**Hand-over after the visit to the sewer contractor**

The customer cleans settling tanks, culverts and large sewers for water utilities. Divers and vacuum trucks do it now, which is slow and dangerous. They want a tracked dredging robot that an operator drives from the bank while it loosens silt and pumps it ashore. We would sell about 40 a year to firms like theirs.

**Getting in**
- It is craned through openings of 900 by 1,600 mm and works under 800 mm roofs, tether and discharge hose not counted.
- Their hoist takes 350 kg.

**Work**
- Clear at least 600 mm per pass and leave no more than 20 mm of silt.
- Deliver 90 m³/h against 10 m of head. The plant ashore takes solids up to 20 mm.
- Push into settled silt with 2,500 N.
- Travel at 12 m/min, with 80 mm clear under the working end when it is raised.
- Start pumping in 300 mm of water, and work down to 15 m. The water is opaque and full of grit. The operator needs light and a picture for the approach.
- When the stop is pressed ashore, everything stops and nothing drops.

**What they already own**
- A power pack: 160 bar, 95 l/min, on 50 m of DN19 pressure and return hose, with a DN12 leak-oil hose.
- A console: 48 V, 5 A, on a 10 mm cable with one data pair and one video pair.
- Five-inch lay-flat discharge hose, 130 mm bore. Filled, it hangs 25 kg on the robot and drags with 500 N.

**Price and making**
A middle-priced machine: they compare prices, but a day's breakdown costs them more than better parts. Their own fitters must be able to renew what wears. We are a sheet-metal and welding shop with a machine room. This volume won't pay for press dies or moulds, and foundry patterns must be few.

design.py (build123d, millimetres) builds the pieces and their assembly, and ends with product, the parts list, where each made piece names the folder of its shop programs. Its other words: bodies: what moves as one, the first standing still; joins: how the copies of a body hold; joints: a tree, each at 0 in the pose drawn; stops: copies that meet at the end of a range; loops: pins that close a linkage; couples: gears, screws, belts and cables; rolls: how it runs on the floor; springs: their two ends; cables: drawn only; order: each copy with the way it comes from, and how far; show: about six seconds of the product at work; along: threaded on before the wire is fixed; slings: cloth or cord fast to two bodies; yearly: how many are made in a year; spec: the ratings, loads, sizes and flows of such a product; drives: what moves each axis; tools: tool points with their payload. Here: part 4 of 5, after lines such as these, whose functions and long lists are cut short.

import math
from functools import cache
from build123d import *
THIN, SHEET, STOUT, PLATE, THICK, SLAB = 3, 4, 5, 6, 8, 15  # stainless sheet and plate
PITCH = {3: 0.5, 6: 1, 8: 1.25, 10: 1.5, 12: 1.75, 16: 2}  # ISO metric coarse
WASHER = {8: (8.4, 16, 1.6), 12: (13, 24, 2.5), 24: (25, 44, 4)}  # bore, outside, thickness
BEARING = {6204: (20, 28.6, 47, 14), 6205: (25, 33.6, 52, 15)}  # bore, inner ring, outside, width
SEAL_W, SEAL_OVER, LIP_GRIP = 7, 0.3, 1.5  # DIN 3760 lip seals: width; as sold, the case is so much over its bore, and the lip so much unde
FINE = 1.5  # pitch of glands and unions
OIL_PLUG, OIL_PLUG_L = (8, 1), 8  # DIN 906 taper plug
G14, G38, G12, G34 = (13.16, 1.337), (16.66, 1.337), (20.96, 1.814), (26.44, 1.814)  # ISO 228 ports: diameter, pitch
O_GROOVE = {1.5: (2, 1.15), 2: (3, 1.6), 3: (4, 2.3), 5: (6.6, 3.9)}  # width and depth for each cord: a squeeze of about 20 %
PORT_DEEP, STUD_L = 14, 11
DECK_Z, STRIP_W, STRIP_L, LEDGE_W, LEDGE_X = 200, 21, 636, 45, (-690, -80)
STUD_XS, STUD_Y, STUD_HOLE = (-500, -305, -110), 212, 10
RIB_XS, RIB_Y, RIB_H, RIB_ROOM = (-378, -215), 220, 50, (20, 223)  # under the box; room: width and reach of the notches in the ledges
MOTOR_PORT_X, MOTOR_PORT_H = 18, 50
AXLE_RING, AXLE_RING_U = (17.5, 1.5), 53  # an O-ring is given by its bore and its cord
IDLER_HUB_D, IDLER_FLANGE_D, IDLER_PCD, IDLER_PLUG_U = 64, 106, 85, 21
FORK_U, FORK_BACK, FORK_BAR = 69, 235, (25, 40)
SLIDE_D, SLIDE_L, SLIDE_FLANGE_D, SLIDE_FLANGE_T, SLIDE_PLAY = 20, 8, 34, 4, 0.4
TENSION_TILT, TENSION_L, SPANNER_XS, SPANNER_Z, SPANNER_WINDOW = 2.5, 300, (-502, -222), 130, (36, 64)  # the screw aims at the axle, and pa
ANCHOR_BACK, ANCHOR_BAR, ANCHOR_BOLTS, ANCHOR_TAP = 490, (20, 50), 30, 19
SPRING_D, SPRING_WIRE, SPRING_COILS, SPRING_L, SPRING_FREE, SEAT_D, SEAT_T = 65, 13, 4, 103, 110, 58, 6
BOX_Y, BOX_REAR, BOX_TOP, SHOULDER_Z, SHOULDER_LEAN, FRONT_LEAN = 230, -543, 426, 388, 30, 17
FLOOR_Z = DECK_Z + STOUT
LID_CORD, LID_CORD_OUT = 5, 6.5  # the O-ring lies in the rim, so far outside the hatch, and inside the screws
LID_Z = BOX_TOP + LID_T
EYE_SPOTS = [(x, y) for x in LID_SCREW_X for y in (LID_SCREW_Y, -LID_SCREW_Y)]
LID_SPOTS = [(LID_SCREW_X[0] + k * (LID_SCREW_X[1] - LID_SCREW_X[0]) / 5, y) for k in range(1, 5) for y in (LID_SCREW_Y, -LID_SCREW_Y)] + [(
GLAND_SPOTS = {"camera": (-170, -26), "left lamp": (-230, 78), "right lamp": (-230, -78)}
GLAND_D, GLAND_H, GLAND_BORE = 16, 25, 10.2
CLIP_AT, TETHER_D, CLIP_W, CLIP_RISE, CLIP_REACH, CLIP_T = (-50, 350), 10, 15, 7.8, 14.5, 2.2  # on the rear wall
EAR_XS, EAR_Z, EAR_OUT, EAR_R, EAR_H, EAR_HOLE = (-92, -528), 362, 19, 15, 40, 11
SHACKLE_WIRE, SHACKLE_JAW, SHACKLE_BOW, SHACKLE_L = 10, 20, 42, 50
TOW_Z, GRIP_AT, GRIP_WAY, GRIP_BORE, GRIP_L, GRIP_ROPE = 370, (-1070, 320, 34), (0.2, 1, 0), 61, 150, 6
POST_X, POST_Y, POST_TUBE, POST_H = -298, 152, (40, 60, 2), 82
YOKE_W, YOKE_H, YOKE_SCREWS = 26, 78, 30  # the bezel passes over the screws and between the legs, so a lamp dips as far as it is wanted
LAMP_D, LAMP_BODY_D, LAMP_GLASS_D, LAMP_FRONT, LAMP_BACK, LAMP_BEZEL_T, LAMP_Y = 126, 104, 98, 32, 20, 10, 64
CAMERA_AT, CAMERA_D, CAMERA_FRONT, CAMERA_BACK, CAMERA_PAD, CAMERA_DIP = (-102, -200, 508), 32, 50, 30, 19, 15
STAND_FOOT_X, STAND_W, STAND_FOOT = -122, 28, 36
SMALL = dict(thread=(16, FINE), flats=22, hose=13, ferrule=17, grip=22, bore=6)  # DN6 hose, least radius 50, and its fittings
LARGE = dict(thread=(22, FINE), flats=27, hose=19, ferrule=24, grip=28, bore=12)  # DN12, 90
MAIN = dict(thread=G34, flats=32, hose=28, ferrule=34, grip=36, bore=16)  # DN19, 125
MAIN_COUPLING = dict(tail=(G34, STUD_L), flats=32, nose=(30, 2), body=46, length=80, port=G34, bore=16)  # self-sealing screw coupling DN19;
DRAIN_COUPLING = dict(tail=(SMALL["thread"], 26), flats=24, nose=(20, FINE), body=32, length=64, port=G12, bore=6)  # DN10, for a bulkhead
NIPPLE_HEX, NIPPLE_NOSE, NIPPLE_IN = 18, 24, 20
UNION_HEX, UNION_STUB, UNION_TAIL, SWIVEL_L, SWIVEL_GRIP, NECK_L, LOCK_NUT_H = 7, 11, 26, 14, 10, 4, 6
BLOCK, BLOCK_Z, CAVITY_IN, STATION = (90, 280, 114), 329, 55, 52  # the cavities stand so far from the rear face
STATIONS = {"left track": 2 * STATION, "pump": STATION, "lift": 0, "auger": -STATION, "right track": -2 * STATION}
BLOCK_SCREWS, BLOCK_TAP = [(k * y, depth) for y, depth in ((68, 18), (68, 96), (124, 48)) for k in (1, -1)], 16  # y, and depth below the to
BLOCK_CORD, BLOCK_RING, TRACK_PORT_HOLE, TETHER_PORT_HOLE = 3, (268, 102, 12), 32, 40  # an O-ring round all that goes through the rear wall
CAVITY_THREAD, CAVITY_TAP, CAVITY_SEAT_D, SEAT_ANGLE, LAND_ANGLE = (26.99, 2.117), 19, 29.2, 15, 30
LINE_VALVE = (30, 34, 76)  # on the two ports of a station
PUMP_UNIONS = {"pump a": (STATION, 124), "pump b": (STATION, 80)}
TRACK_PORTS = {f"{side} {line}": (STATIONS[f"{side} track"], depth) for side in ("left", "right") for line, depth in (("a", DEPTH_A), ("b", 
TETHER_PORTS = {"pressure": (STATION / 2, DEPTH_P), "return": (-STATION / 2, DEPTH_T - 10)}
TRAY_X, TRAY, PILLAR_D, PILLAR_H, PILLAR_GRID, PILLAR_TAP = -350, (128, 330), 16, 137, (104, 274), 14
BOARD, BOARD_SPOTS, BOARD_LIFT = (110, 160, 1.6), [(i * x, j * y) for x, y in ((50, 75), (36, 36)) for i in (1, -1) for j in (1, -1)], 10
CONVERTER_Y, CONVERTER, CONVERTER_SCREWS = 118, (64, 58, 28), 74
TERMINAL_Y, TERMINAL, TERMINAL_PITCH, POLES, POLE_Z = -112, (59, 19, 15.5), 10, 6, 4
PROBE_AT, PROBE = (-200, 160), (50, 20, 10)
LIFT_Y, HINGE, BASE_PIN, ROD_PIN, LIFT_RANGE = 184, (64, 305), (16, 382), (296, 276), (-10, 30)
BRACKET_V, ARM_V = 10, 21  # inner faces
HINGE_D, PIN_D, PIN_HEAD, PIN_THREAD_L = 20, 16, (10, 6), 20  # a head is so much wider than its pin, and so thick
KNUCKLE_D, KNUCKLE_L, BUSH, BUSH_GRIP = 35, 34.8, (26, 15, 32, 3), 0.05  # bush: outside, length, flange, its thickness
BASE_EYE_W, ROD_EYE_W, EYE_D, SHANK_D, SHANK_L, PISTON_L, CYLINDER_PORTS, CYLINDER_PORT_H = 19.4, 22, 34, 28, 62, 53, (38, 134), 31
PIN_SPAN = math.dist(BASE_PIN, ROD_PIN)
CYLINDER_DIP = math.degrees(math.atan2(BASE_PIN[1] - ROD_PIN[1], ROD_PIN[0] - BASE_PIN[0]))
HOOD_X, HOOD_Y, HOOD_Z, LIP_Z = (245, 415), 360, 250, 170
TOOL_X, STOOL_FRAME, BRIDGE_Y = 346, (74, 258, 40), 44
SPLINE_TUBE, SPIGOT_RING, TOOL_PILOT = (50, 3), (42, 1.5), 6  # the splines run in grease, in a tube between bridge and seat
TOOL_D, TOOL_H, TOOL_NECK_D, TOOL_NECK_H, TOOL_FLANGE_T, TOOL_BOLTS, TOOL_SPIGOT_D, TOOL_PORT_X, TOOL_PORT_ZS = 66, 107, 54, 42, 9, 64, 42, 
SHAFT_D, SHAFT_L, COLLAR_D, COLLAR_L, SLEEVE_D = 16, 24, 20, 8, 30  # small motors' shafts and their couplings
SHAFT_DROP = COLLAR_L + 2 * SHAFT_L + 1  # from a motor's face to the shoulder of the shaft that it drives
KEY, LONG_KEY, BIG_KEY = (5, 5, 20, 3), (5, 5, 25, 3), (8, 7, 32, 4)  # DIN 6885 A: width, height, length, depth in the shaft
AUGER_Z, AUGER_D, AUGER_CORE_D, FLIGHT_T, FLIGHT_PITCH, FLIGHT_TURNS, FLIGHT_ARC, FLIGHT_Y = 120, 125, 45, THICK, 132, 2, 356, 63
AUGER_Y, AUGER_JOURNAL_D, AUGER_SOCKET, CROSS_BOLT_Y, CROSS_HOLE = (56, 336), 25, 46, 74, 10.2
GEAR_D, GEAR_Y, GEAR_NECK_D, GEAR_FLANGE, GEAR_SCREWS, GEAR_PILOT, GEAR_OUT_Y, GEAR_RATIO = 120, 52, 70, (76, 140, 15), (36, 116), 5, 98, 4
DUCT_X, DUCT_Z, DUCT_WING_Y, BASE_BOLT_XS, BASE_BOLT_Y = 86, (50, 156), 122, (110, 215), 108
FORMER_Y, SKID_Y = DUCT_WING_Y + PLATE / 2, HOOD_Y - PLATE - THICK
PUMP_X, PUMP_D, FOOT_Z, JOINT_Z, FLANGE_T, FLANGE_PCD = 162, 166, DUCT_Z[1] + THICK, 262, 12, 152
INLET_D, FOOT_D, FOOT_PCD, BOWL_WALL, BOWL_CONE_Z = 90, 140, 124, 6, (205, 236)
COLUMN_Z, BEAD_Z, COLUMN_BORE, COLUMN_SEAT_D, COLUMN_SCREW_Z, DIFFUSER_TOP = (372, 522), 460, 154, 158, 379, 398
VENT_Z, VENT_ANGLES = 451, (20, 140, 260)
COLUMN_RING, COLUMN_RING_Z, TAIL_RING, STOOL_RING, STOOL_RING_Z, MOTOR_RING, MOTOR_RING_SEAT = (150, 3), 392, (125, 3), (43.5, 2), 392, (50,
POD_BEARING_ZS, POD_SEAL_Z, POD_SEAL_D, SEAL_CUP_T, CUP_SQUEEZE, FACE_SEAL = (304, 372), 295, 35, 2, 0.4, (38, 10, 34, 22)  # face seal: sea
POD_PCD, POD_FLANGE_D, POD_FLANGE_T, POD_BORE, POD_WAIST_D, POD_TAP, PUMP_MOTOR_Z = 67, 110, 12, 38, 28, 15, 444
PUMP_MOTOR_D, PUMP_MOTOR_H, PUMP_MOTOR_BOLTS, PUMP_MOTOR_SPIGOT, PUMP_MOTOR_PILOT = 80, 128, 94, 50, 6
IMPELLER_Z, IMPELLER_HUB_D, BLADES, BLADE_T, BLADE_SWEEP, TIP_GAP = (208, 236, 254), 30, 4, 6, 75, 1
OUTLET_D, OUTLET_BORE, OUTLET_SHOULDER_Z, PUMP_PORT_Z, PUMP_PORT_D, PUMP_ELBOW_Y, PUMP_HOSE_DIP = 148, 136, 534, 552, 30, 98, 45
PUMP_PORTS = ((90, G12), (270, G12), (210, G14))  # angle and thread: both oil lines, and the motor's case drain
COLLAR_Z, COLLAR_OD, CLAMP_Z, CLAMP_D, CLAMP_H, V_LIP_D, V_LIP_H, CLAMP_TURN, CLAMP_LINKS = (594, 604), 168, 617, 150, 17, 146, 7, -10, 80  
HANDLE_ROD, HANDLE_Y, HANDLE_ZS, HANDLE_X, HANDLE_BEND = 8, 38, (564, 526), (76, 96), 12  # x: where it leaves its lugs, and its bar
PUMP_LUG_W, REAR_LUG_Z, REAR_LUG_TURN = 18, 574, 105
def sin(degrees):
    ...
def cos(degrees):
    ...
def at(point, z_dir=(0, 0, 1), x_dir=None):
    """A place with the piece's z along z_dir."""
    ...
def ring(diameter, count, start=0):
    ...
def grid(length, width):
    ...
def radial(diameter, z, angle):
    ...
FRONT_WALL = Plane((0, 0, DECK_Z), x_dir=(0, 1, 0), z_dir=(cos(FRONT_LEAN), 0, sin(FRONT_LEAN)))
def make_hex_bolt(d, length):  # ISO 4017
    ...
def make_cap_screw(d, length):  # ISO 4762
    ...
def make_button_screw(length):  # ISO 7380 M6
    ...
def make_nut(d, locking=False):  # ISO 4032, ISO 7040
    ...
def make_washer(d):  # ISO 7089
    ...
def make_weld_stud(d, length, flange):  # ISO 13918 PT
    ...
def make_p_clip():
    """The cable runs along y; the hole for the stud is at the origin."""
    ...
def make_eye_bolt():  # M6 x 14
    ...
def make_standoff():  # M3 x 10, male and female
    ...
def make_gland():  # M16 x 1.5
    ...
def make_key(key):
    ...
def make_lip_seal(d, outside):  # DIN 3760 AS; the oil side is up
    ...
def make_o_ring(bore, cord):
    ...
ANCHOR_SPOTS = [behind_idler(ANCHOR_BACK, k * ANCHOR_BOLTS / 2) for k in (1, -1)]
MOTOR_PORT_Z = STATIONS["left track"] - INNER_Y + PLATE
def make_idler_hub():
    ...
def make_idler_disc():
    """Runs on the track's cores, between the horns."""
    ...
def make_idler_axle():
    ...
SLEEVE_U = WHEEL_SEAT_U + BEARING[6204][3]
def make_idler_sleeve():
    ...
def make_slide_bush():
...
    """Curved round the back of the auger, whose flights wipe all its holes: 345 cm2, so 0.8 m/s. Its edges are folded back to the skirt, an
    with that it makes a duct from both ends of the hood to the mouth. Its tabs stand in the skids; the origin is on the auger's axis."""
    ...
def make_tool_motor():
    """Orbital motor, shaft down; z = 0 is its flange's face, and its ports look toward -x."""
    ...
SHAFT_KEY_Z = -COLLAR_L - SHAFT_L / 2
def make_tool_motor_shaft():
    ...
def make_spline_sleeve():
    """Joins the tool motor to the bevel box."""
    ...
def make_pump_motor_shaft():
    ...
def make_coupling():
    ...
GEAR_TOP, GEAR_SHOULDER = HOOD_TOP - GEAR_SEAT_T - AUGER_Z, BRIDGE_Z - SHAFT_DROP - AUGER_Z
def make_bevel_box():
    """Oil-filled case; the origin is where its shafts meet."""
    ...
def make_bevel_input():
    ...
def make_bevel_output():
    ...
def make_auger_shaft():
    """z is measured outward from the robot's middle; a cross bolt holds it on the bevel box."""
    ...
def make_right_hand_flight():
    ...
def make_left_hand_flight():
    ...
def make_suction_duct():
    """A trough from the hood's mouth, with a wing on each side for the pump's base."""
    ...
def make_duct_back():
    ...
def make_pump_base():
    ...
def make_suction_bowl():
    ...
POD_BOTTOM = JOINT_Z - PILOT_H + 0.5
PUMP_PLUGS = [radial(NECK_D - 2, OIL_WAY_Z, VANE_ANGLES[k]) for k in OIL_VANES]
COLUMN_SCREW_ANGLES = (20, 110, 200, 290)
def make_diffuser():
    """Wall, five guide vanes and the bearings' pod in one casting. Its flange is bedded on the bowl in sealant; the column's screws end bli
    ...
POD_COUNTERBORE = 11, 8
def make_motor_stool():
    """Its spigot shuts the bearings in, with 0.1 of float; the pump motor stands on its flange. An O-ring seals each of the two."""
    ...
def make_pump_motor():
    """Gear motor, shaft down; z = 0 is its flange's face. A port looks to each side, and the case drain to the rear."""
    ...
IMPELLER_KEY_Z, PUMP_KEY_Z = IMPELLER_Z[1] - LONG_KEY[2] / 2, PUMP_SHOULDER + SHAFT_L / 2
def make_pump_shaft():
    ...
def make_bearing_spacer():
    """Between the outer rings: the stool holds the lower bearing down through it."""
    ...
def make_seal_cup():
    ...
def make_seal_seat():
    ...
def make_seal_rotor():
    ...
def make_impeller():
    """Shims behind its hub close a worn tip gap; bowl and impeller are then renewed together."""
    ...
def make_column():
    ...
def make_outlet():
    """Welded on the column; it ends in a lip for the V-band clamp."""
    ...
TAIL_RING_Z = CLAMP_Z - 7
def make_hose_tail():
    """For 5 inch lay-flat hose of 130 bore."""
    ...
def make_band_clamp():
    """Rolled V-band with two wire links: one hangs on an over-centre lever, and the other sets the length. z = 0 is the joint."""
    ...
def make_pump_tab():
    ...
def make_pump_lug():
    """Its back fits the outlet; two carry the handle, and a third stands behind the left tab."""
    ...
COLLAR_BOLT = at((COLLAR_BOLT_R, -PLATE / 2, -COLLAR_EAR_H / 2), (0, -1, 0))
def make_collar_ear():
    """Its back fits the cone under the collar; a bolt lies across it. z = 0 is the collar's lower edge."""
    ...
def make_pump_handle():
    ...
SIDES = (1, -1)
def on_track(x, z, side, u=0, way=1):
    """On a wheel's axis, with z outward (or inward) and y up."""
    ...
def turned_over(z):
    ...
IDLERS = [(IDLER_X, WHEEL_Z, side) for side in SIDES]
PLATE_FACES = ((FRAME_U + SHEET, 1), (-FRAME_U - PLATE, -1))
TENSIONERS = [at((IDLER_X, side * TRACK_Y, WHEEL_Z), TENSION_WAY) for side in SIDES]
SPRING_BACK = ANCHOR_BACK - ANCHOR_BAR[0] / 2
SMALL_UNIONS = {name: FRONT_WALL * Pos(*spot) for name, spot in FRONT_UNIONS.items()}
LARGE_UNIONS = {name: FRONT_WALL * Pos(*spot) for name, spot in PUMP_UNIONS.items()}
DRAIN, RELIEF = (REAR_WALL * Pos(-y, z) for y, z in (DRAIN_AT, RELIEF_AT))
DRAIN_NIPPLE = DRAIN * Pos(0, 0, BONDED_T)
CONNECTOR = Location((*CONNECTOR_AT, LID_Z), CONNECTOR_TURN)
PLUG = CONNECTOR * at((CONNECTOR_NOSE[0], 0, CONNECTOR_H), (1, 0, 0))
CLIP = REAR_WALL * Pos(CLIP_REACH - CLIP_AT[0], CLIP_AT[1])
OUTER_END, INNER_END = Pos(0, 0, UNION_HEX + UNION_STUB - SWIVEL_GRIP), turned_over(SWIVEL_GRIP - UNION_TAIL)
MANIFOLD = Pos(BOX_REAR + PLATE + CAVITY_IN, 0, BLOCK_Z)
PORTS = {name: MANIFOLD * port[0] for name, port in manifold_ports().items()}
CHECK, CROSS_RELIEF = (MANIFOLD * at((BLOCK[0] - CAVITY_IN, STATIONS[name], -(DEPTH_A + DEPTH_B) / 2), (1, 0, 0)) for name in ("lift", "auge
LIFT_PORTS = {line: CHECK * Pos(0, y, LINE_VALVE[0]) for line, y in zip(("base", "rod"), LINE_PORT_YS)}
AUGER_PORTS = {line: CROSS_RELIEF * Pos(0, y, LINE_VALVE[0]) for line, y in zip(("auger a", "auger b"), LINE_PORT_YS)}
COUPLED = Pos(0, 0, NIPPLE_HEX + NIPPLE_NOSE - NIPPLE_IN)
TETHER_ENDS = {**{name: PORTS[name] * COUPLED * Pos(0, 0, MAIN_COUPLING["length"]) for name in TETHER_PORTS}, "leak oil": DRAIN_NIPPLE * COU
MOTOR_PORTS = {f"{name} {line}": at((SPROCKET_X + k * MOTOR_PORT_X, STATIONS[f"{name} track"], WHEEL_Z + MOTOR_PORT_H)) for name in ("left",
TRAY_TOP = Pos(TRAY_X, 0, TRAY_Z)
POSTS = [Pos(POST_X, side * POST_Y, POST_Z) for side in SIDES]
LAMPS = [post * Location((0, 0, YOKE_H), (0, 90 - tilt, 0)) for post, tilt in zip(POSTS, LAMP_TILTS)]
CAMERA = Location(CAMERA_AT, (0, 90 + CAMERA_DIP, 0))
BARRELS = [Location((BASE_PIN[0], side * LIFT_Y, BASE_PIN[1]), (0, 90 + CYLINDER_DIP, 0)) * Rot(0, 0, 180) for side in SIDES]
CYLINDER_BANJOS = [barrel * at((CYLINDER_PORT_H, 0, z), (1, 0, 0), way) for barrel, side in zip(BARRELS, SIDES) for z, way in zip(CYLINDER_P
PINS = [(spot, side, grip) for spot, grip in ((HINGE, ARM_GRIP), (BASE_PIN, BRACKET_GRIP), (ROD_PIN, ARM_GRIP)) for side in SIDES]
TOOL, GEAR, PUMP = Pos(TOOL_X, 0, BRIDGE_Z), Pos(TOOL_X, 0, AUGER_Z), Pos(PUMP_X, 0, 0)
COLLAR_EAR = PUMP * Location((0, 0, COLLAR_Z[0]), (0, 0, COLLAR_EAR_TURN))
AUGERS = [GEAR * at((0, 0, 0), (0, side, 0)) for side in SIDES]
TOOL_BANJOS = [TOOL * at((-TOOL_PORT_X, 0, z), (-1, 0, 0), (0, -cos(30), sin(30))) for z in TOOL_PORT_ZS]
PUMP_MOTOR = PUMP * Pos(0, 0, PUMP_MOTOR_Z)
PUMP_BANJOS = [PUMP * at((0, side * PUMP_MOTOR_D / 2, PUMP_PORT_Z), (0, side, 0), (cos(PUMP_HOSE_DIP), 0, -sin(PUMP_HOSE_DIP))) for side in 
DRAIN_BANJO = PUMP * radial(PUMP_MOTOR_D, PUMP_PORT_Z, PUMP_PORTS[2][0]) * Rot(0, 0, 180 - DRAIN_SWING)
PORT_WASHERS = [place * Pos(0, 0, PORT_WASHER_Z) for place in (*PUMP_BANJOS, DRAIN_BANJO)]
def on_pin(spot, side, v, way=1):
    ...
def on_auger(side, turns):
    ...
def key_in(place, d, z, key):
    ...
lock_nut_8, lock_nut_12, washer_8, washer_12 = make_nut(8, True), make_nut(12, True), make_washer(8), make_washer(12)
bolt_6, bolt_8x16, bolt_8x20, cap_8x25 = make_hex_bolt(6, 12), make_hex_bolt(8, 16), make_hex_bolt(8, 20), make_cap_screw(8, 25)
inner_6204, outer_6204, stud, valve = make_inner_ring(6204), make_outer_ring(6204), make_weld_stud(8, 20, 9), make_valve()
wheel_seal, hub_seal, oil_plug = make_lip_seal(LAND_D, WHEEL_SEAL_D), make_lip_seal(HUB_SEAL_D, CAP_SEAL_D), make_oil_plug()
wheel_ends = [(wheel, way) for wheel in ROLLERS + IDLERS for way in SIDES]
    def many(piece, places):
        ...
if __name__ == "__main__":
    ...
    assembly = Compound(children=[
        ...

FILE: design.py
        *many(make_o_ring(*AXLE_RING), [on_track(*wheel, way * AXLE_RING_U) for wheel, way in wheel_ends]),  # Axle O-ring
        *many(make_idler_hub(), [on_track(*wheel) for wheel in IDLERS]),  # Idler hub
        *many(make_idler_disc(), [on_track(*wheel) for wheel in IDLERS]),  # Idler disc
        *many(cap_8x25, [on_track(*wheel) * Pos(x, y, SLAB / 2) for wheel in IDLERS for x, y in ring(IDLER_PCD, 4)]),  # Idler screw
        *many(make_idler_axle(), [on_track(*wheel) for wheel in IDLERS]),  # Idler axle
        *many(make_idler_sleeve(), [on_track(*wheel, way * SLEEVE_U, way) for wheel in IDLERS for way in SIDES]),  # Idler sleeve
        *many(make_slide_bush(), [on_track(*wheel, way * (FORK_U + SLIDE_L), -way) for wheel in IDLERS for way in SIDES]),  # Slide bush
        *many(make_hex_bolt(10, 35), [on_track(*wheel, way * (FORK_U + SLIDE_L + SLIDE_FLANGE_T), way) for wheel in IDLERS for way in SIDES]),  # Idler bolt
        *many(make_fork_leg(), [line * Pos(way * (FORK_U - PLATE / 2), 0) for line in TENSIONERS for way in SIDES]),  # Fork leg
        *many(make_fork_bar(), [line * Pos(0, 0, FORK_BAR[0] / 2 - FORK_BACK) for line in TENSIONERS]),  # Fork bar
        *many(make_hex_bolt(16, TENSION_L), [line * turned_over(-SPRING_BACK - ANCHOR_BAR[0]) for line in TENSIONERS]),  # Tension screw
        *many(make_nut(16), [line * turned_over(-FORK_BACK) for line in TENSIONERS]),  # Jam nut
        *many(make_nut(16, True), [line * Pos(0, 0, SPRING_L + SEAT_T - SPRING_BACK) for line in TENSIONERS]),  # Spring nut

        *many(make_spring_seat(), [line * turned_over(SPRING_L - SPRING_BACK) for line in TENSIONERS]),  # Spring seat
        *many(make_recoil_spring(), [line * Pos(0, 0, -SPRING_BACK) for line in TENSIONERS]),  # Recoil spring
        *many(make_spring_anchor(), [line * Pos(0, 0, -ANCHOR_BACK) for line in TENSIONERS]),  # Spring anchor
        *many(bolt_8x20, [on_track(*spot, side, *face) for side in SIDES for face in PLATE_FACES for spot in ANCHOR_SPOTS]),  # Anchor bolt

        Pos(0, 0, 0) * make_tub(),  # Tub-1
        FRONT_WALL.location * make_front_wall(),  # Front wall-1
        at((BOX_REAR + PLATE, 0, 0), (1, 0, 0)) * make_rear_wall(),  # Rear wall-1
        Pos(0, 0, BOX_TOP) * make_rim(),  # Rim-1
        *many(make_floor_rib(), [Pos(x, 0, DECK_Z) for x in RIB_XS]),  # Floor rib
        *many(make_wall_rib(), [Pos(0, side * LIFT_Y, 0) for side in SIDES]),  # Wall rib
        CLIP * make_weld_stud(6, 12, 7.5),  # Clip stud-1
        CLIP * washer_8,  # Clip washer-1
        CLIP * Pos(0, 0, WASHER[8][2]) * make_p_clip(),  # Tether clip-1
        CLIP * Pos(0, 0, WASHER[8][2] + CLIP_T) * make_nut(6, True),  # Clip nut-1
        *many(stud, [Pos(x, side * STUD_Y) * turned_over(DECK_Z) for side in SIDES for x in STUD_XS]),  # Box stud
        *many(washer_8, [Pos(x, side * STUD_Y) * turned_over(DECK_Z - PLATE) for side in SIDES for x in STUD_XS]),  # Box washer
        *many(lock_nut_8, [Pos(x, side * STUD_Y) * turned_over(DECK_Z - PLATE - WASHER[8][2]) for side in SIDES for x in STUD_XS]),  # Box nut
        *many(make_lifting_ear(), [*(at((x, side * BOX_Y, EAR_Z), (1, 0, 0), (0, side, 0)) for x in EAR_XS for side in SIDES), at((BOX_REAR, 0, TOW_Z), (0, 1, 0), (-1, 0, 0))]),  # Lifting ear
        *many(make_shackle(), [*map(shackle_place, range(4)), TOW_SHACKLE]),  # Shackle
        *many(make_shackle_pin(), [*map(shackle_place, range(4)), TOW_SHACKLE]),  # Shackle pin
        Pos(0, 0, 0) * make_tether_grip(),  # Tether grip-1
        TIE * make_tether_tie(),  # Tether tie-1
        Pos(0, 0, 0) * make_front_sling(),  # Front sling-1
        Pos(0, 0, 0) * make_rear_sling(),  # Rear sling-1
        Pos(HATCH_X, 0, BOX_TOP - O_GROOVE[LID_CORD][1] / 2) * make_face_ring(hatch_size(LID_CORD_OUT), LID_CORD),  # Lid O-ring-1
        Pos(0, 0, LID_Z) * make_lid(),  # Lid-1
        *many(make_button_screw(14), [Pos(x, y, LID_Z) for x, y in LID_SPOTS]),  # Lid screw
        *many(make_eye_bolt(), [Pos(x, y, LID_Z) for x, y in EYE_SPOTS]),  # Eye bolt
        *many(make_gland(), [Pos(x, y, LID_Z) for x, y in GLAND_SPOTS.values()]),  # Gland
        CONNECTOR * make_tether_socket(),  # Tether socket-1
        PLUG * make_tether_plug(),  # Tether plug-1
        *many(make_lamp_post(), [post * Pos(0, 0, -POST_H - PLATE) for post in POSTS]),  # Lamp post
        *many(make_post_cap(), POSTS),  # Post cap
        *many(make_lamp_yoke(), POSTS),  # Lamp yoke
        *many(make_button_screw(10), [post * Pos(x, y, THIN) for post in POSTS for x, y in ring(YOKE_SCREWS, 2, 90)]),  # Yoke screw
        *many(make_lamp_housing(), LAMPS),  # Lamp
        *many(make_lamp_lenses(), LAMPS),  # Lamp lenses
        *many(make_lamp_mask(), LAMPS),  # Lamp mask
        *many(make_lamp_glass(), LAMPS),  # Lamp glass
        *many(bolt_6, [lamp * at((0, way * (LAMP_Y + THIN), 0), (0, way, 0)) for lamp in LAMPS for way in SIDES]),  # Tilt bolt
        Pos(STAND_FOOT_X, CAMERA_AT[1] + CAMERA_PAD, LID_Z) * make_camera_stand(),  # Camera stand-1
        CAMERA * make_camera(),  # Camera-1
        CAMERA * make_camera_window(),  # Camera window-1
        CAMERA * at((0, CAMERA_PAD + PLATE, 0), (0, 1, 0)) * make_hex_bolt(6, 16),  # Camera bolt-1

        MANIFOLD * make_manifold(),  # Manifold-1
        MANIFOLD * on_rear_face(0, BLOCK[2] / 2) * Pos(0, 0, -O_GROOVE[BLOCK_CORD][1] / 2) * make_face_ring(BLOCK_RING, BLOCK_CORD),  # Manifold O-ring-1
        *many(bolt_8x20, [MANIFOLD * on_rear_face(*spot) * Pos(0, 0, PLATE) for spot in BLOCK_SCREWS]),  # Manifold screw
        *many(valve, [MANIFOLD * Pos(0, STATIONS[name]) for name in ("left track", "right track")]),  # Track valve
        MANIFOLD * Pos(0, STATIONS["pump"]) * valve,  # Pump valve-1
        MANIFOLD * Pos(0, STATIONS["lift"]) * valve,  # Lift valve-1
        MANIFOLD * Pos(0, STATIONS["auger"]) * valve,  # Auger valve-1
        CHECK * make_check_valve(),  # Check valve-1
        CROSS_RELIEF * make_cross_relief_valve(),  # Cross relief valve-1
        *many(make_port_plug(), [place for name, place in PORTS.items() if "plug" in name]),  # Port plug
        *many(make_adaptor(), [PORTS[name] for name in TRACK_PORTS]),  # Track adaptor
        *many(make_male_end(SMALL, G38), AUGER_PORTS.values()),  # Small male end
        *many(make_male_end(SMALL, G12), MOTOR_PORTS.values()),  # Motor male end
        *many(make_male_end(LARGE, G12), [*(PORTS[name] for name in PUMP_UNIONS), TETHER_ENDS["leak oil"]]),  # Large male end
        PORTS["pressure"] * make_nipple(MAIN_COUPLING),  # Main nipple-1
        PORTS["pressure"] * COUPLED * make_coupler(MAIN_COUPLING),  # Main coupler-1
        PORTS["return"] * make_return_coupler(),  # Return coupler-1
        PORTS["return"] * Pos(0, 0, MAIN_COUPLING["length"] - NIPPLE_IN) * make_return_nipple(),  # Return nipple-1
        *many(make_male_end(MAIN, G34), [TETHER_ENDS[name] for name in TETHER_PORTS]),  # Main male end
        DRAIN * make_bonded_ring(),  # Drain seal ring-1
        DRAIN * make_bonded_lip(),  # Drain seal lip-1
        DRAIN_NIPPLE * make_nipple(DRAIN_COUPLING),  # Drain nipple-1
        DRAIN_NIPPLE * COUPLED * make_coupler(DRAIN_COUPLING),  # Drain coupler-1
        *many(make_twin_end(), LIFT_PORTS.values()),  # Twin end
        *many(make_union(SMALL), SMALL_UNIONS.values()),  # Small union
        *many(make_union_nut(SMALL), [place * turned_over(-PLATE) for place in (*SMALL_UNIONS.values(), DRAIN)]),  # Small union nut
        *many(make_swivel_end(SMALL), [*(place * end for end in (INNER_END, OUTER_END) for place in SMALL_UNIONS.values()), DRAIN_NIPPLE * INNER_END, *(PORTS[name] * OUTER_END for name in TRACK_PORTS)]),  # Small swivel end
        *many(make_union(LARGE), LARGE_UNIONS.values()),  # Large union
        *many(make_union_nut(LARGE), [place * turned_over(-PLATE) for place in LARGE_UNIONS.values()]),  # Large union nut
        *many(make_swivel_end(LARGE), [place * end for end in (INNER_END, OUTER_END) for place in LARGE_UNIONS.values()]),  # Large swivel end
        RELIEF * make_relief_valve(),  # Relief valve-1
        RELIEF * turned_over(-PLATE) * make_union_nut(MAIN),  # Relief valve nut-1
        *many(make_tray_pillar(), [Pos(TRAY_X + x, y, FLOOR_Z) for x, y in grid(*PILLAR_GRID)]),  # Tray pillar
        TRAY_TOP * make_tray(),  # Tray-1
        *many(make_button_screw(12), [TRAY_TOP * Pos(x, y) for x, y in grid(*PILLAR_GRID)]),  # Tray screw
        *many(make_standoff(), [TRAY_TOP * Pos(x, y) for x, y in BOARD_SPOTS]),  # Standoff
        TRAY_TOP * Pos(0, 0, BOARD_LIFT) * make_driver_board(),  # Driver board-1
        *many(make_cap_screw(3, 8), [TRAY_TOP * Pos(x, y, BOARD_LIFT + BOARD[2]) for x, y in BOARD_SPOTS]),  # Board screw
        TRAY_TOP * Pos(0, CONVERTER_Y) * make_converter(),  # Converter-1
        *many(make_cap_screw(3, 8), [TRAY_TOP * Pos(x, y, 3) for x, y in CONVERTER_SPOTS]),  # Converter screw
        TRAY_TOP * Pos(0, TERMINAL_Y) * make_terminal_strip(),  # Terminal strip-1
        *many(make_cap_screw(3, 12), [TRAY_TOP * Pos(x, y, 7) for x, y in TERMINAL_SPOTS]),  # Terminal screw
        Pos(*PROBE_AT, FLOOR_Z) * stud,  # Probe stud-1
        Pos(*PROBE_AT, FLOOR_Z) * make_leak_probe(),  # Leak probe-1
        Pos(*PROBE_AT, FLOOR_Z + PLATE) * lock_nut_8,  # Probe nut-1

        *many(make_bracket(), [Pos(0, side * (LIFT_Y + way * (BRACKET_V + PLATE / 2)), 0) for side in SIDES for way in SIDES]),  # Bracket
        *many(make_knuckle(), [on_pin(HINGE, side, -KNUCKLE_L / 2) for side in SIDES]),  # Knuckle
        *many(make_hinge_bush(), [on_pin(HINGE, side, way * KNUCKLE_L / 2, -way) for side in SIDES for way in SIDES]),  # Hinge bush
        *many(make_hinge_pin(), [on_pin(HINGE, side, ARM_GRIP / 2) for side in SIDES]),  # Hinge pin
        *many(make_base_pin(), [on_pin(BASE_PIN, side, BRACKET_GRIP / 2) for side in SIDES]),  # Base pin
        *many(make_rod_pin(), [on_pin(ROD_PIN, side, ARM_GRIP / 2) for side in SIDES]),  # Rod pin
        *many(washer_12, [on_pin(spot, side, -grip / 2, -1) for spot, side, grip in PINS]),  # Pin washer
        *many(lock_nut_12, [on_pin(spot, side, -grip / 2 - WASHER[12][2], -1) for spot, side, grip in PINS]),  # Pin nut
        *many(make_rod_spacer(), [on_pin(ROD_PIN, side, way * ARM_V, -way) for side in SIDES for way in SIDES]),  # Rod spacer
        *many(make_cylinder_barrel(), BARRELS),  # Cylinder
        *many(make_cylinder_rod(), [barrel * Pos(0, 0, PIN_SPAN) for barrel in BARRELS]),  # Cylinder rod
        *many(make_rod_eye(), [barrel * Pos(0, 0, PIN_SPAN) for barrel in BARRELS]),  # Rod eye
        *many(make_cylinder_banjo(), CYLINDER_BANJOS),  # Cylinder banjo

        Pos(0, 0, 0) * make_hood(),  # Hood-1
        *many(make_hood_end(), [Pos(0, side * (HOOD_Y - PLATE / 2), 0) for side in SIDES]),  # Hood end
        *many(make_hood_former(), [Pos(0, side * FORMER_Y, 0) for side in SIDES]),  # Hood former
        *many(make_skirt_rib(), [Pos(0, side * FORMER_Y, 0) for side in SIDES]),  # Skirt rib
        Pos(0, 0, HOOD_Z) * make_guard_plate(),  # Guard plate-1
        *many(make_arm(), [Pos(0, side * (LIFT_Y + way * (ARM_V + PLATE / 2)), 0) for side in SIDES for way in SIDES]),  # Arm
        *many(make_frame_side(), [Location((TOOL_X + way * (STOOL_FRAME[0] - SHEET) / 2, 0, HOOD_Z), (0, 0, 90)) for way in SIDES]),  # Frame side
        *many(make_frame_end(), [Pos(TOOL_X, side * (STOOL_FRAME[1] - SHEET) / 2, HOOD_Z) for side in SIDES]),  # Frame end
        TOOL * make_bridge(),  # Bridge-1
        Pos(TOOL_X, 0, HOOD_TOP) * make_gear_seat(),  # Gear seat-1
        Pos(TOOL_X, 0, HOOD_TOP) * make_spline_housing(),  # Spline housing-1
        *many(make_o_ring(*SPIGOT_RING), [place * Pos(0, 0, -0.3 * MOTOR_RING_SEAT) for place in (TOOL, GEAR * turned_over(GEAR_TOP))]),  # Spigot O-ring
        Pos(0, 0, 0) * make_suction_duct(),  # Suction duct-1
        Pos(DUCT_X, 0, 0) * make_duct_back(),  # Duct back-1
        TOOL * make_tool_motor(),  # Tool motor-1
        TOOL * make_tool_motor_shaft(),  # Tool motor shaft-1
        *many(bolt_8x20, [TOOL * Pos(x, y, TOOL_FLANGE_T) for x, y in ring(TOOL_BOLTS, 2, 90)]),  # Tool motor bolt
        *many(make_motor_banjo(), TOOL_BANJOS),  # Motor banjo
        TOOL * Pos(0, 0, 0.1 - SHAFT_DROP) * make_spline_sleeve(),  # Spline sleeve-1
        GEAR * make_bevel_box(),  # Bevel box-1
        GEAR * make_bevel_input(),  # Bevel input-1
        AUGERS[0] * make_bevel_output(),  # Bevel output-1
        *many(make_hex_bolt(8, 30), [Pos(TOOL_X + x, y, HOOD_Z) for x, y in grid(*GEAR_SCREWS)]),  # Bevel box bolt
        *many(make_auger_shaft(), AUGERS),  # Auger shaft
        *many(make_right_hand_flight(), [on_auger(1, k) for k in range(FLIGHT_TURNS)]),  # Right-hand flight
        *many(make_left_hand_flight(), [on_auger(-1, k) for k in range(FLIGHT_TURNS)]),  # Left-hand flight
        *many(make_cap_screw(10, 60), [auger * at((AUGER_CORE_D / 2, 0, CROSS_BOLT_Y), (1, 0, 0)) for auger in AUGERS]),  # Cross bolt
        *many(make_nut(10, True), [auger * at((-AUGER_CORE_D / 2, 0, CROSS_BOLT_Y), (-1, 0, 0)) for auger in AUGERS]),  # Cross nut
        *many(make_skid(), [Pos(0, side * (SKID_Y + THICK / 2), 0) for side in SIDES]),  # Skid
        *many(make_end_bush(), [auger * Pos(0, 0, SKID_Y) for auger in AUGERS]),  # End bush
        *many(bolt_8x16, [at((x, side * HOOD_Y, z), (0, side, 0)) for side in SIDES for x, z in END_BOLT_SPOTS]),  # Skid bolt
        GEAR * make_strainer(),  # Strainer-1

        PUMP * make_pump_base(),  # Pump base-1
        *many(make_cap_screw(8, 12), [Pos(x, side * BASE_BOLT_Y) * turned_over(DUCT_Z[1] - SHEET) for x in BASE_BOLT_XS for side in SIDES]),  # Base screw
        PUMP * make_suction_bowl(),  # Suction bowl-1
        *many(make_cap_screw(8, 20), [PUMP * Pos(x, y) * turned_over(DUCT_Z[1]) for x, y in ring(FOOT_PCD, 4, 45)]),  # Foot screw
        PUMP * make_diffuser(),  # Diffuser-1
        *many(make_cap_screw(6, 20), [PUMP * Pos(x, y) * turned_over(JOINT_Z - FLANGE_T) for x, y in ring(FLANGE_PCD, 6, 30)]),  # Flange screw
        PUMP * make_pump_shaft(),  # Pump shaft-1
        *many(inner_6204, [PUMP * Pos(0, 0, z) for z in POD_BEARING_ZS]),  # Pump bearing inner ring
        *many(outer_6204, [PUMP * Pos(0, 0, z) for z in POD_BEARING_ZS]),  # Pump bearing outer ring
        PUMP * Pos(0, 0, POD_BEARING_ZS[0] + BEARING[6204][3]) * make_bearing_spacer(),  # Bearing spacer-1
        PUMP * turned_over(POD_SEAL_Z + SEAL_W) * make_lip_seal(BEARING[6204][0], POD_SEAL_D),  # Pump seal-1
        *many(oil_plug, [PUMP * place for place in PUMP_PLUGS]),  # Pump plug
        PUMP * Pos(0, 0, POD_BOTTOM) * make_seal_cup(),  # Face seal cup-1
        PUMP * Pos(0, 0, POD_BOTTOM) * make_seal_seat(),  # Face seal seat-1
        PUMP * Pos(0, 0, IMPELLER_Z[1]) * make_seal_rotor(),  # Face seal rotor-1
        key_in(PUMP, SHAFT_D, IMPELLER_KEY_Z, LONG_KEY) * make_key(LONG_KEY),  # Impeller key-1
        PUMP * make_impeller(),  # Impeller-1
        PUMP * turned_over(IMPELLER_Z[0]) * washer_12,  # Impeller washer-1
        PUMP * turned_over(IMPELLER_Z[0] - WASHER[12][2]) * lock_nut_12,  # Impeller nut-1
        PUMP * make_motor_stool(),  # Motor stool-1
        PUMP * Pos(0, 0, STOOL_RING_Z) * make_o_ring(*STOOL_RING),  # Stool O-ring-1
        PUMP_MOTOR * Pos(0, 0, -0.3 * MOTOR_RING_SEAT) * make_o_ring(*MOTOR_RING),  # Motor O-ring-1
        *many(make_cap_screw(6, 50), [PUMP_MOTOR * Pos(x, y, -POD_COUNTERBORE[1]) for x, y in ring(POD_PCD, 4, 45)]),  # Stool screw
        PUMP_MOTOR * make_pump_motor(),  # Pump motor-1
        PUMP_MOTOR * make_pump_motor_shaft(),  # Pump motor shaft-1
        PUMP_MOTOR * Pos(0, 0, 0.1 - SHAFT_DROP) * make_coupling(),  # Coupling-1
        *many(make_key(KEY), [key_in(PUMP_MOTOR, SHAFT_D, SHAFT_KEY_Z, KEY), key_in(PUMP, SHAFT_D, PUMP_KEY_Z, KEY)]),  # Key
        *many(make_cap_screw(8, 20), [PUMP_MOTOR * Pos(x, y, 10) for x, y in ring(PUMP_MOTOR_BOLTS, 2)]),  # Pump motor screw
        PUMP * Pos(0, 0, COLUMN_RING_Z) * make_o_ring(*COLUMN_RING),  # Column O-ring-1
        PUMP * make_column(),  # Column-1
        *many(make_button_screw(12), [PUMP * radial(PUMP_D, COLUMN_SCREW_Z, angle) for angle in COLUMN_SCREW_ANGLES]),  # Column screw
        *many(make_button_screw(8), [PUMP * radial(PUMP_D, VENT_Z, angle) for angle in VENT_ANGLES]),  # Vent screw
        PUMP * make_outlet(),  # Outlet-1
        *many(make_pump_tab(), [PUMP * Location((0, 0, COLLAR_Z[0] + 1), (0, 0, turn)) for turn in (0, 180)]),  # Pump tab
        *many(make_pump_lug(), [PUMP * Pos(0, 0, HANDLE_ZS[0]), PUMP * turned_over(HANDLE_ZS[0]), PUMP * Location((0, 0, REAR_LUG_Z), REAR_LUG_TURN)]),  # Pump lug
        PUMP * make_pump_handle(),  # Pump handle-1
        COLLAR_EAR * make_collar_ear(),  # Collar ear-1
        COLLAR_EAR * COLLAR_BOLT * make_hex_bolt(6, 35),  # Collar bolt-1
        *many(make_pump_banjo(), PUMP_BANJOS),  # Pump banjo
        DRAIN_BANJO * make_drain_banjo(),  # Drain banjo-1
        *many(make_washer(24), PORT_WASHERS),  # Port washer
        *many(make_port_seal(), [place * turned_over(0) for place in PORT_WASHERS]),  # Port seal
        PUMP * Pos(0, 0, TAIL_RING_Z) * make_o_ring(*TAIL_RING),  # Tail O-ring-1
        PUMP * make_hose_tail(),  # Hose tail-1
        PUMP * Location((0, 0, CLAMP_Z), (0, 0, CLAMP_TURN)) * make_band_clamp(),  # Band clamp-1
    ])


# ---- The product


def copies(name, *numbers):
    return [f"{name}-{k}" for k in numbers]


def first(name, count):
    return copies(name, *range(1, count + 1))


def lot(name, size, k):
    """The k-th lot of so many copies, counted from 1."""
    return copies(name, *range((k - 1) * size + 1, k * size + 1))


def ones(k, *names):
    return [f"{name}-{k}" for name in names]


def made(name, material="stainless steel 304", finish="stainless steel", **more):
    return {name: {"folder": name.lower().replace(" ", "_").replace("-", "_"), "material": material, "finish": finish, **more}}


def bought(name, what, grams, material="steel", finish="zinc steel", threads=(), **more):
    return {name: {"bought": what, "material": material, "finish": finish, "grams": grams, **({"threads": list(threads)} if threads else {}), **more}}


def standard(what, *names, finish="stainless steel", **more):
    return {name: {"bought": what, "finish": finish, **more} for name in names}


def thread(size, start, end, male=False):
    d, pitch = size if isinstance(size, tuple) else (size, PITCH[size])
    return {"male": male, "d": d, "pitch": pitch, "from": list(start), "to": list(end)}


def along_z(size, start, end, male=False):
    return thread(size, (0, 0, start), (0, 0, end), male)

def fittings(name, size, dn, nut, port, grams):
    screw = size["thread"]
    return {
        **bought(f"{name} union", f"bulkhead union {nut}, with sealing washer", grams, "stainless steel", "stainless steel", [along_z(screw, -UNION_TAIL, 0, True), along_z(screw, UNION_HEX, UNION_HEX + UNION_STUB, True)]),
        **bought(f"{name} union nut", f"bulkhead lock nut {nut}", grams // 10, "stainless steel", "stainless steel", [along_z(screw, 0, LOCK_NUT_H)]),
        **bought(f"{name} swivel end", f"crimped hose end DN{dn}, swivel nut {nut}, 210 bar", grams, threads=[along_z(screw, 0, SWIVEL_GRIP)]),
        **bought(f"{name} male end", f"crimped hose end DN{dn}, swivelling male {port[0]}, 210 bar", grams, threads=[along_z(port[1], 0, -STUD_L, True)]),
    }


def valve_for(name, litres, centre):
    return bought(f"{name} valve", f"proportional 4/3 cartridge valve, SAE size 12, {centre}, pressure compensated, {litres} l/min, two coils 24 V 20 W", 1150, finish="black paint", threads=[along_z(CAVITY_THREAD, 0, 4 - CAVITY_TAP, True)])


def coupling_for(name, size, what, grams):
    (screw, length), top = size["tail"], size["length"]
    return {**bought(f"{name} nipple", what, grams[0], "stainless steel", "stainless steel", [along_z(screw, 0, -length, True), along_z(size["nose"], NIPPLE_HEX, NIPPLE_HEX + NIPPLE_NOSE, True)]),
            **bought(f"{name} coupler", what, grams[1], "stainless steel", "stainless steel", [along_z(size["port"], top, top - PORT_DEEP), along_z(size["nose"], 0, NIPPLE_IN)])}


def o_ring(size, name):
    return standard("ORING {}x{}".format(*size), f"{name} O-ring", finish="black rubber")


TRACK_MOTOR = "orbital hydraulic motor 200 cm3/rev, SAE A flange, 25 mm shaft, high-pressure shaft seal, 160 bar, 400 N m"
TOOL_MOTOR = "orbital hydraulic motor 50 cm3/rev, oval flange, splined shaft DIN 5482 B17 x 14, high-pressure shaft seal, 70 bar and 46 N m continuous, 100 bar intermittent, 20 l/min"
PUMP_MOTOR_NAME = "submersible hydraulic gear motor 16 cm3/rev, 16 mm shaft, case drain G1/4, 160 bar, 36 N m, 3600 rpm"
BEVEL_BOX = "sealed bevel gearbox 4:1, size 120, splined input DIN 5482 B17 x 14, 25 mm through shaft, taper roller bearings, 200 N m"
CYLINDER = "hydraulic cylinder 32/18 x 45 with stop tube, eye ends for 16 mm pins, 180 bar"
LAMP = "underwater LED lamp 24 V 12 W, 12 lenses, IP68"
CAMERA_NAME = "underwater camera 5 MP, 24 V 3 W, IP68"
CONNECTOR_NAME = "underwater connector, 6 contacts 10 A, right-angle bulkhead M16 x 1.5, with locking sleeve, IP68"
FACE_SEAL_NAME = "mechanical face seal 20 mm, silicon carbide, spring loaded"
RETURN_COUPLING = "self-sealing screw coupling DN19, socket with G3/4 stud and sealing ring, stainless, 250 bar"
BONDED_SEAL = "bonded seal M16, 16.7 x 24 x 1.5, stainless ring with nbr lip"
BLUE, SILVER = "#2c68c0 paint", "#c4c6ca paint"
PORT_STUD = {port: [along_z(port, 0, -STUD_L, True)] for port in (G14, G38, G12, G34)}
LINE_THREADS = [thread(G38, (0, y, start), (0, y, end), male) for y in LINE_PORT_YS for start, end, male in ((0, -STUD_L, True), (LINE_VALVE[0], LINE_VALVE[0] - PORT_DEEP, False))]

pieces = {
    **{name: entry for piece in ("Left inner plate", "Right inner plate", "Left outer plate", "Right outer plate", "Cross member", "Bearing cap", "Roller", "Roller axle", "Idler hub", "Idler disc", "Idler axle", "Fork leg", "Fork bar", "Spring seat", "Spring anchor",
                                 "Tub", "Front wall", "Rear wall", "Floor rib", "Wall rib", "Rim", "Lid", "Lifting ear", "Lamp post", "Post cap", "Lamp yoke", "Camera stand", "Tray pillar", "Tray", "Bracket", "Knuckle", "Rod spacer",
                                 "Hood", "Hood end", "Hood former", "Skirt rib", "Guard plate", "Arm", "Frame side", "Frame end", "Bridge", "Gear seat", "Spline housing", "Suction duct", "Duct back", "Auger shaft", "Right-hand flight", "Left-hand flight", "Skid", "Strainer",
                                 "Pump base", "Bearing spacer", "Motor stool", "Column", "Outlet", "Pump tab", "Pump lug", "Pump handle", "Collar ear") for name, entry in made(piece).items()},
    # The 420 and the 42CrMo4 are bought as quenched and tempered bar, with 600 and 650 MPa of yield.
    **{name: entry for piece in ("Hinge pin", "Base pin", "Rod pin", "Pump shaft") for name, entry in made(piece, "stainless steel 420").items()},
    **made("Drive hub", "alloy steel 42CrMo4", "nickel"), **made("Coupling", "alloy steel 42CrMo4", "nickel"), **made("Spline sleeve", "alloy steel 42CrMo4", "nickel"),
    **made("Roller sleeve", "stainless steel 420"), **made("Idler sleeve", "stainless steel 420"),
    **made("Sprocket", "wear steel 450 HB", "black paint"),
    **made("Slide bush", "phosphor bronze", "bronze"),
    **made("Recoil spring", "spring steel", "black paint"),
    **made("Manifold"),  # its rear face stands in the water, so it is of the same steel as the wall and the fittings
    **made("Driver board", "FR4", "green"),
    **made("End bush", "acetal (POM)", "black plastic"),
    **made("Diffuser", "cast iron", SILVER),
    **made("Suction bowl", "alloy steel 42CrMo4", SILVER), **made("Impeller", "stainless steel 420"),
    **made("Hose tail", "aluminium 6061-T6", "aluminium"),
    **bought("Track", "rubber track 134 x 52 x 36, steel cores and cords", 10500, "rubber", "black rubber"),
    **bought("Track motor", TRACK_MOTOR, 7000, "cast iron", BLUE, [thread(G12, (k * MOTOR_PORT_X, MOTOR_PORT_H, MOTOR_PORT_Z), (k * MOTOR_PORT_X, MOTOR_PORT_H - PORT_DEEP, MOTOR_PORT_Z)) for k in SIDES]),
    **bought("Track motor shaft", TRACK_MOTOR, 1000, finish="steel"),
    **bought("Tool motor", TOOL_MOTOR, 2200, "cast iron", BLUE, [thread(G14, (-TOOL_PORT_X, 0, z), (PORT_DEEP - TOOL_PORT_X, 0, z)) for z in TOOL_PORT_ZS]),
    **bought("Tool motor shaft", TOOL_MOTOR, 270, finish="steel"),
    **bought("Pump motor", PUMP_MOTOR_NAME, 4200, "cast iron", "grey paint", [thread(size, *(radial(PUMP_MOTOR_D - 2 * deep, PUMP_PORT_Z - PUMP_MOTOR_Z, angle).position for deep in (0, PORT_DEEP))) for angle, size in PUMP_PORTS]),
    **bought("Pump motor shaft", PUMP_MOTOR_NAME, 270, finish="steel"),
    **bought("Bevel box", BEVEL_BOX, 5800, "cast iron", "grey paint", [thread(8, (x, y, GEAR_TOP), (x, y, GEAR_TOP - GEAR_FLANGE[2])) for x, y in grid(*GEAR_SCREWS)]),
    **bought("Bevel input", BEVEL_BOX, 370, finish="steel"), **bought("Bevel output", BEVEL_BOX, 1650, finish="steel"),
    **bought("Cylinder", CYLINDER, 900, finish=BLUE, threads=[thread(G14, (CYLINDER_PORT_H, 0, z), (CYLINDER_PORT_H - STUD_L - 1, 0, z)) for z in CYLINDER_PORTS]),
    **bought("Cylinder rod", CYLINDER, 410, finish="chrome"), **bought("Rod eye", CYLINDER, 250, finish=BLUE),
    **bought("Lamp", LAMP, 900, "stainless steel", "stainless steel", [thread(6, (0, k * LAMP_Y, 0), (0, k * (LAMP_Y - 12), 0)) for k in SIDES]),
    **bought("Lamp lenses", LAMP, 60, "acrylic", "#e4ecf2 plastic"), **bought("Lamp mask", LAMP, 50, "PC", "#39424c plastic"), **bought("Lamp glass", LAMP, 75, "glass", "clear"),
    **bought("Camera", CAMERA_NAME, 330, "stainless steel", "stainless steel", [thread(6, (0, CAMERA_PAD, 0), (0, CAMERA_PAD - 12, 0))]), **bought("Camera window", CAMERA_NAME, 6, "glass", "#14181c glass"),
    **bought("Face seal cup", FACE_SEAL_NAME, 3, "rubber", "black rubber"), **bought("Face seal seat", FACE_SEAL_NAME, 18, "ceramic", "dark grey"), **bought("Face seal rotor", FACE_SEAL_NAME, 45, "stainless steel", "stainless steel"),
    # The tracks' spools shut both lines. The others join both lines to the return: the check valve then closes, and pump and auger run down freely.
    **valve_for("Track", 8, "closed centre"), **valve_for("Lift", 2, "float centre"), **valve_for("Auger", 20, "float centre"), **valve_for("Pump", 60, "float centre"),
    **bought("Check valve", "double pilot-operated check valve G3/8, on two hollow bolts 43 apart, 350 bar", 520, "stainless steel", "stainless steel", LINE_THREADS),
    **bought("Cross relief valve", "cross-port relief valve G3/8, stainless, set to 75 bar both ways, 30 l/min, on two hollow bolts 43 apart", 560, "stainless steel", "stainless steel", LINE_THREADS),
    **bought("Converter", "potted DC converter 48 V to 24 V 240 W", 260, "aluminium", "aluminium"),
    **bought("Terminal strip", "screw terminal strip, 6-way, 4 mm2, 32 A", 24, "PA6", "white plastic"),
    **bought("Leak probe", "optical leak probe for oil and water, 5 V, lead with JST PH plug", 12, "PVC", "black plastic"),
    **bought("Relief valve", "enclosure relief valve G3/4 with venting knob, opens at 0.3 bar, 100 l/min at 1 bar, with sealing washer", 150, "stainless steel", "stainless steel", [along_z(G34, 0, -PLATE - LOCK_NUT_H - 4, True)]),
    **bought("Relief valve nut", "bulkhead lock nut G3/4", 19, "stainless steel", "stainless steel", [along_z(G34, 0, LOCK_NUT_H)]),
    **bought("Tether socket", CONNECTOR_NAME, 70, "brass", "nickel", [along_z((GLAND_D, FINE), 0, -THICK, True)]), **bought("Tether plug", CONNECTOR_NAME, 20, "acetal (POM)", "orange plastic"),
    **bought("Tether grip", "cable grip 50 to 65 mm, woven stainless wire, one eye on a long leg, 15 kN", 320, "stainless steel", "dark grey"),
    **bought("Tether tie", "cable tie 250 x 4.8, black", 1.8, "PA6", "black plastic", flexible=True),
    **coupling_for("Main", MAIN_COUPLING, "self-sealing screw coupling DN19, nipple with G3/4 stud and sealing ring, stainless, 250 bar", (220, 620)),
    **bought("Return coupler", RETURN_COUPLING, 620, "stainless steel", "stainless steel", [*PORT_STUD[G34], along_z(MAIN_COUPLING["nose"], MAIN_COUPLING["length"], MAIN_COUPLING["length"] - NIPPLE_IN)]),
    **bought("Return nipple", RETURN_COUPLING, 170, "stainless steel", "stainless steel", [along_z(MAIN_COUPLING["nose"], NIPPLE_NOSE, 0, True), along_z(G34, NIPPLE_NOSE + NIPPLE_HEX, NIPPLE_NOSE + NIPPLE_HEX - PORT_DEEP)]),
    **bought("Drain seal ring", BONDED_SEAL, 1.9, "stainless steel", "stainless steel"), **bought("Drain seal lip", BONDED_SEAL, 0.15, "rubber", "black rubber"),
    **coupling_for("Drain", DRAIN_COUPLING, "self-sealing screw coupling DN10, bulkhead M16 x 1.5 and G1/2, stainless, 250 bar", (130, 260)),
    **fittings("Small", SMALL, 6, "M16 x 1.5", ("G3/8", G38), 55), **fittings("Large", LARGE, 12, "M22 x 1.5", ("G1/2", G12), 105),
    **bought("Main male end", "crimped hose end DN19, swivelling male G3/4, 210 bar", 190, threads=PORT_STUD[G34]),
    **bought("Track adaptor", "stud adaptor G3/8 to M16 x 1.5, with sealing ring", 35, "stainless steel", "stainless steel", [*PORT_STUD[G38], along_z(SMALL["thread"], UNION_HEX, UNION_HEX + UNION_STUB, True)]),
    **bought("Motor male end", "crimped hose end DN6, swivelling male G1/2, 210 bar", 80, threads=PORT_STUD[G12]),
    **bought("Twin end", "Y hose end 2 x DN6, swivelling male G3/8, 210 bar", 140, threads=PORT_STUD[G38]),
    **bought("Cylinder banjo", "banjo hose end DN6, 90 degrees, hollow bolt G1/4", 80, threads=PORT_STUD[G14]),
    **bought("Motor banjo", "banjo hose end DN6, straight, hollow bolt G1/4", 75, finish="brass", threads=PORT_STUD[G14]),
    **bought("Pump banjo", "banjo hose end DN12, straight, long hollow bolt G1/2", 270, threads=PORT_STUD[G12]),
    **bought("Drain banjo", "banjo hose end DN6, straight, long hollow bolt G1/4", 250, threads=PORT_STUD[G14]),
    **bought("Port seal", "rubber washer 23 x 42 x 14, nbr 60 Shore A", 17, "rubber", "black rubber"),
    **bought("Lid O-ring", "O-ring 480 x 5, nbr", 36, "rubber", "black rubber"), **bought("Manifold O-ring", "O-ring 225 x 3, nbr", 6, "rubber", "black rubber"),
    **bought("Tether clip", "rubber-lined P-clip for 10 mm, stainless band 15 wide, M6", 11, "stainless steel", "stainless steel"),
    **bought("Port plug", "port plug ISO 1179 G1/2 with sealing ring, 400 bar", 40, threads=PORT_STUD[G12]),
    **bought("Band clamp", "V-band clip 146 mm, with lever, yellow zinc", 170, finish="brass", flexible=True),
    **bought("Shackle", "bow shackle 10 mm, stainless, 600 kg", 105, "stainless steel", "stainless steel", [along_z(10, -SHACKLE_JAW / 2, -SHACKLE_JAW / 2 - SHACKLE_WIRE)]),
    **bought("Shackle pin", "screw pin M10 for a bow shackle", 27, "stainless steel", "stainless steel", [along_z(10, -SHACKLE_JAW / 2, -SHACKLE_JAW / 2 - SHACKLE_WIRE, True)]),
    **bought("Front sling", "webbing sling 2 t, 1.4 m, sewn eyes", 360, "fabric", "#4a3f36 fabric"), **bought("Rear sling", "webbing sling 2 t, 1.4 m, sewn eyes, brown", 360, "fabric", "#66564a fabric"),
    **bought("Eye bolt", "eye bolt M6 x 14, stainless A2", 18, "stainless steel", "stainless steel", [along_z(6, 0, -14, True)]),
    **bought("Hinge bush", "oil-soaked bronze flange bush ISO 2795, 20/26 x 15", 28, "sintered bronze", "bronze"),
    # Seals stand back to back: one keeps the oil in, and a pressure seal with its spring outward keeps 1.5 bar of water out.
    **bought("Hub seal", "rotary shaft seal 35 x 55 x 7, type AS, nbr", 19, "rubber", "black rubber"),
    **bought("Hub water seal", "rotary shaft pressure seal 35 x 55 x 7, 10 bar, nbr, stainless spring", 19, "rubber", "black rubber"),
    **bought("Wheel seal", "rotary shaft seal 30 x 52 x 7, type AS, nbr", 18, "rubber", "black rubber"),
    **bought("Wheel water seal", "rotary shaft pressure seal 30 x 52 x 7, 10 bar, nbr, stainless spring", 18, "rubber", "black rubber"),
    **{name: entry for piece in ("Wheel plug", "Cap plug", "Pump plug") for name, entry in bought(piece, "taper screw plug DIN 906 M8 x 1, stainless A4", 2, "stainless steel", "stainless steel", [along_z(OIL_PLUG, 0, -OIL_PLUG_L, True)]).items()},
    **bought("Pump seal", "rotary shaft seal 20 x 35 x 7, type AS, nbr", 9, "rubber", "black rubber"),
    **bought("Hub key", "feather key DIN 6885 A, 8 x 7 x 32", 13, finish="steel"), **bought("Key", "feather key DIN 6885 A, 5 x 5 x 20", 4, finish="steel"), **bought("Impeller key", "feather key DIN 6885 A, 5 x 5 x 25", 5, finish="steel"),
    **bought("Standoff", "brass board pillar M3 x 10, male and female", 2, "brass", "brass", [along_z(3, 0, -6, True), along_z(3, BOARD_LIFT, BOARD_LIFT - 8)]),
    **{name: entry for piece in ("Box stud", "Probe stud") for name, entry in bought(piece, "weld stud M8 x 20, ISO 13918 PT, stainless A2", 7, "stainless steel 304", "stainless steel", [along_z(8, 2, 20, True)]).items()},
    **bought("Clip stud", "weld stud M6 x 12, ISO 13918 PT, stainless A2", 3, "stainless steel 304", "stainless steel", [along_z(6, 2, 12, True)]),
    **standard("BEARING 6204", "Wheel bearing inner ring", "Wheel bearing outer ring", "Pump bearing inner ring", "Pump bearing outer ring", finish="steel"),
    **standard("BEARING 6205", "Hub bearing inner ring", "Hub bearing outer ring", finish="steel"),
    **o_ring(COLUMN_RING, "Column"), **o_ring(TAIL_RING, "Tail"), **o_ring(STOOL_RING, "Stool"), **o_ring(MOTOR_RING, "Motor"), **o_ring(AXLE_RING, "Axle"), **o_ring(SPIGOT_RING, "Spigot"),
    **standard("GLAND M16", "Gland", finish="nickel"),
    # Screws in tapped holes and in plain nuts are set in threadlocker.
    **standard("ISO4017 M6x12", "Tilt bolt"), **standard("ISO4017 M6x16", "Camera bolt"), **standard("ISO4017 M6x35", "Collar bolt"), **standard("ISO4017 M8x16", "Cap bolt", "Skid bolt"), **standard("ISO4017 M8x20", "Anchor bolt", "Tool motor bolt", "Manifold screw"),
    **standard("ISO4017 M8x30", "Bevel box bolt"), **standard("ISO4017 M10x25", "Roller bolt"), **standard("ISO4017 M10x35", "Idler bolt"), **standard(f"ISO4017 M16x{TENSION_L}", "Tension screw"),
    **standard("ISO4762 M3x8", "Board screw", "Converter screw"), **standard("ISO4762 M3x12", "Terminal screw"), **standard("ISO4762 M6x20", "Flange screw", finish="blackened steel"), **standard("ISO4762 M6x50", "Stool screw"),
    **standard("ISO4762 M8x12", "Base screw"), **standard("ISO4762 M8x20", "Foot screw", "Pump motor screw"), **standard("ISO4762 M8x25", "Sprocket screw", "Idler screw"), **standard("ISO4762 M10x60", "Cross bolt"),
    **standard("ISO4762 M12x35", "Motor screw"),
    **standard("ISO7380 M6x8", "Vent screw"), **standard("ISO7380 M6x10", "Yoke screw"), **standard("ISO7380 M6x12", "Tray screw", "Column screw"), **standard("ISO7380 M6x14", "Lid screw"),
    **standard("ISO7040 M6", "Clip nut"), **standard("ISO7040 M8", "Box nut", "Probe nut"), **standard("ISO7040 M10", "Cross nut"), **standard("ISO7040 M12", "Pin nut", "Impeller nut"), **standard("ISO7040 M16", "Spring nut"),
    **standard("ISO4032 M12", "Motor nut", material="stainless steel 304"), **standard("ISO4032 M16", "Jam nut", material="stainless steel 304"),
    **standard("ISO7089 M8", "Box washer", "Clip washer"), **standard("ISO7089 M12", "Pin washer", "Impeller washer"), **standard("ISO7089 M24", "Port washer"),
}
for name, grip in (("Hinge pin", ARM_GRIP), ("Rod pin", ARM_GRIP), ("Base pin", BRACKET_GRIP)):
    pieces[name]["threads"] = [along_z(12, -grip - 3, -grip - PIN_THREAD_L, True)]

HANDS = ((1, "left", 1), (2, "right", -1))  # copy number, name, sign of y
UP, DOWN, FORE, AFT, LEFT, RIGHT = [0, 0, 1], [0, 0, -1], [1, 0, 0], [-1, 0, 0], [0, 1, 0], [0, -1, 0]
CYLINDER_WAY, CYLINDER_UP = [cos(CYLINDER_DIP), 0, -sin(CYLINDER_DIP)], [sin(CYLINDER_DIP), 0, cos(CYLINDER_DIP)]
WALL_OUT = list(FRONT_WALL.z_dir)


def back(way):
    return [-c for c in way]


def hinge(name, on, point, axis, **more):
    return {"name": name, "type": "hinge", "on": on, "moves": name, "at": list(point), "axis": axis, **more}


def bearing_pair(w):
    return [*lot("Wheel bearing outer ring", 2, w), *lot("Wheel seal", 2, w), *lot("Wheel water seal", 2, w)]


bodies = {
    "frame": ["Tub-1"],
    "lift": [*ones(1, "Hood", "Guard plate", "Bridge", "Suction duct", "Duct back", "Tool motor", "Gear seat", "Spline housing", "Bevel box", "Strainer", "Pump base", "Suction bowl", "Diffuser", "Bearing spacer", "Pump seal", "Face seal cup", "Face seal seat", "Motor stool", "Pump motor", "Stool O-ring", "Motor O-ring", "Column O-ring", "Column", "Outlet", "Pump handle", "Collar ear", "Collar bolt", "Tail O-ring", "Hose tail", "Band clamp"),
             *(copy for name in ("Hood end", "Hood former", "Frame side", "Frame end", "Tool motor bolt", "Motor banjo", "Skid", "End bush", "Pump bearing outer ring", "Pump motor screw", "Pump tab", "Pump banjo", "Pump plug", "Skirt rib", "Spigot O-ring", "Hinge pin", "Rod pin") for copy in first(name, 2)),
             *(copy for name in ("Arm", "Bevel box bolt", "Base screw", "Foot screw", "Stool screw", "Column screw", "Rod spacer") for copy in first(name, 4)),
             *(copy for name in ("Port seal", "Port washer", "Vent screw", "Pump lug") for copy in first(name, 3)), "Drain banjo-1", *first("Skid bolt", 8), *first("Flange screw", 6), *copies("Pin washer", 1, 2, 5, 6), *copies("Pin nut", 1, 2, 5, 6)],
    "tool motor": ones(1, "Tool motor shaft", "Spline sleeve", "Bevel input"),
    "auger": ["Bevel output-1", *(copy for name in ("Auger shaft", "Right-hand flight", "Left-hand flight", "Cross bolt", "Cross nut") for copy in first(name, 2))],
    "impeller": [*ones(1, "Pump shaft", "Impeller", "Impeller key", "Impeller washer", "Impeller nut", "Face seal rotor", "Pump motor shaft", "Coupling"), *first("Key", 2), *first("Pump bearing inner ring", 2)],
}
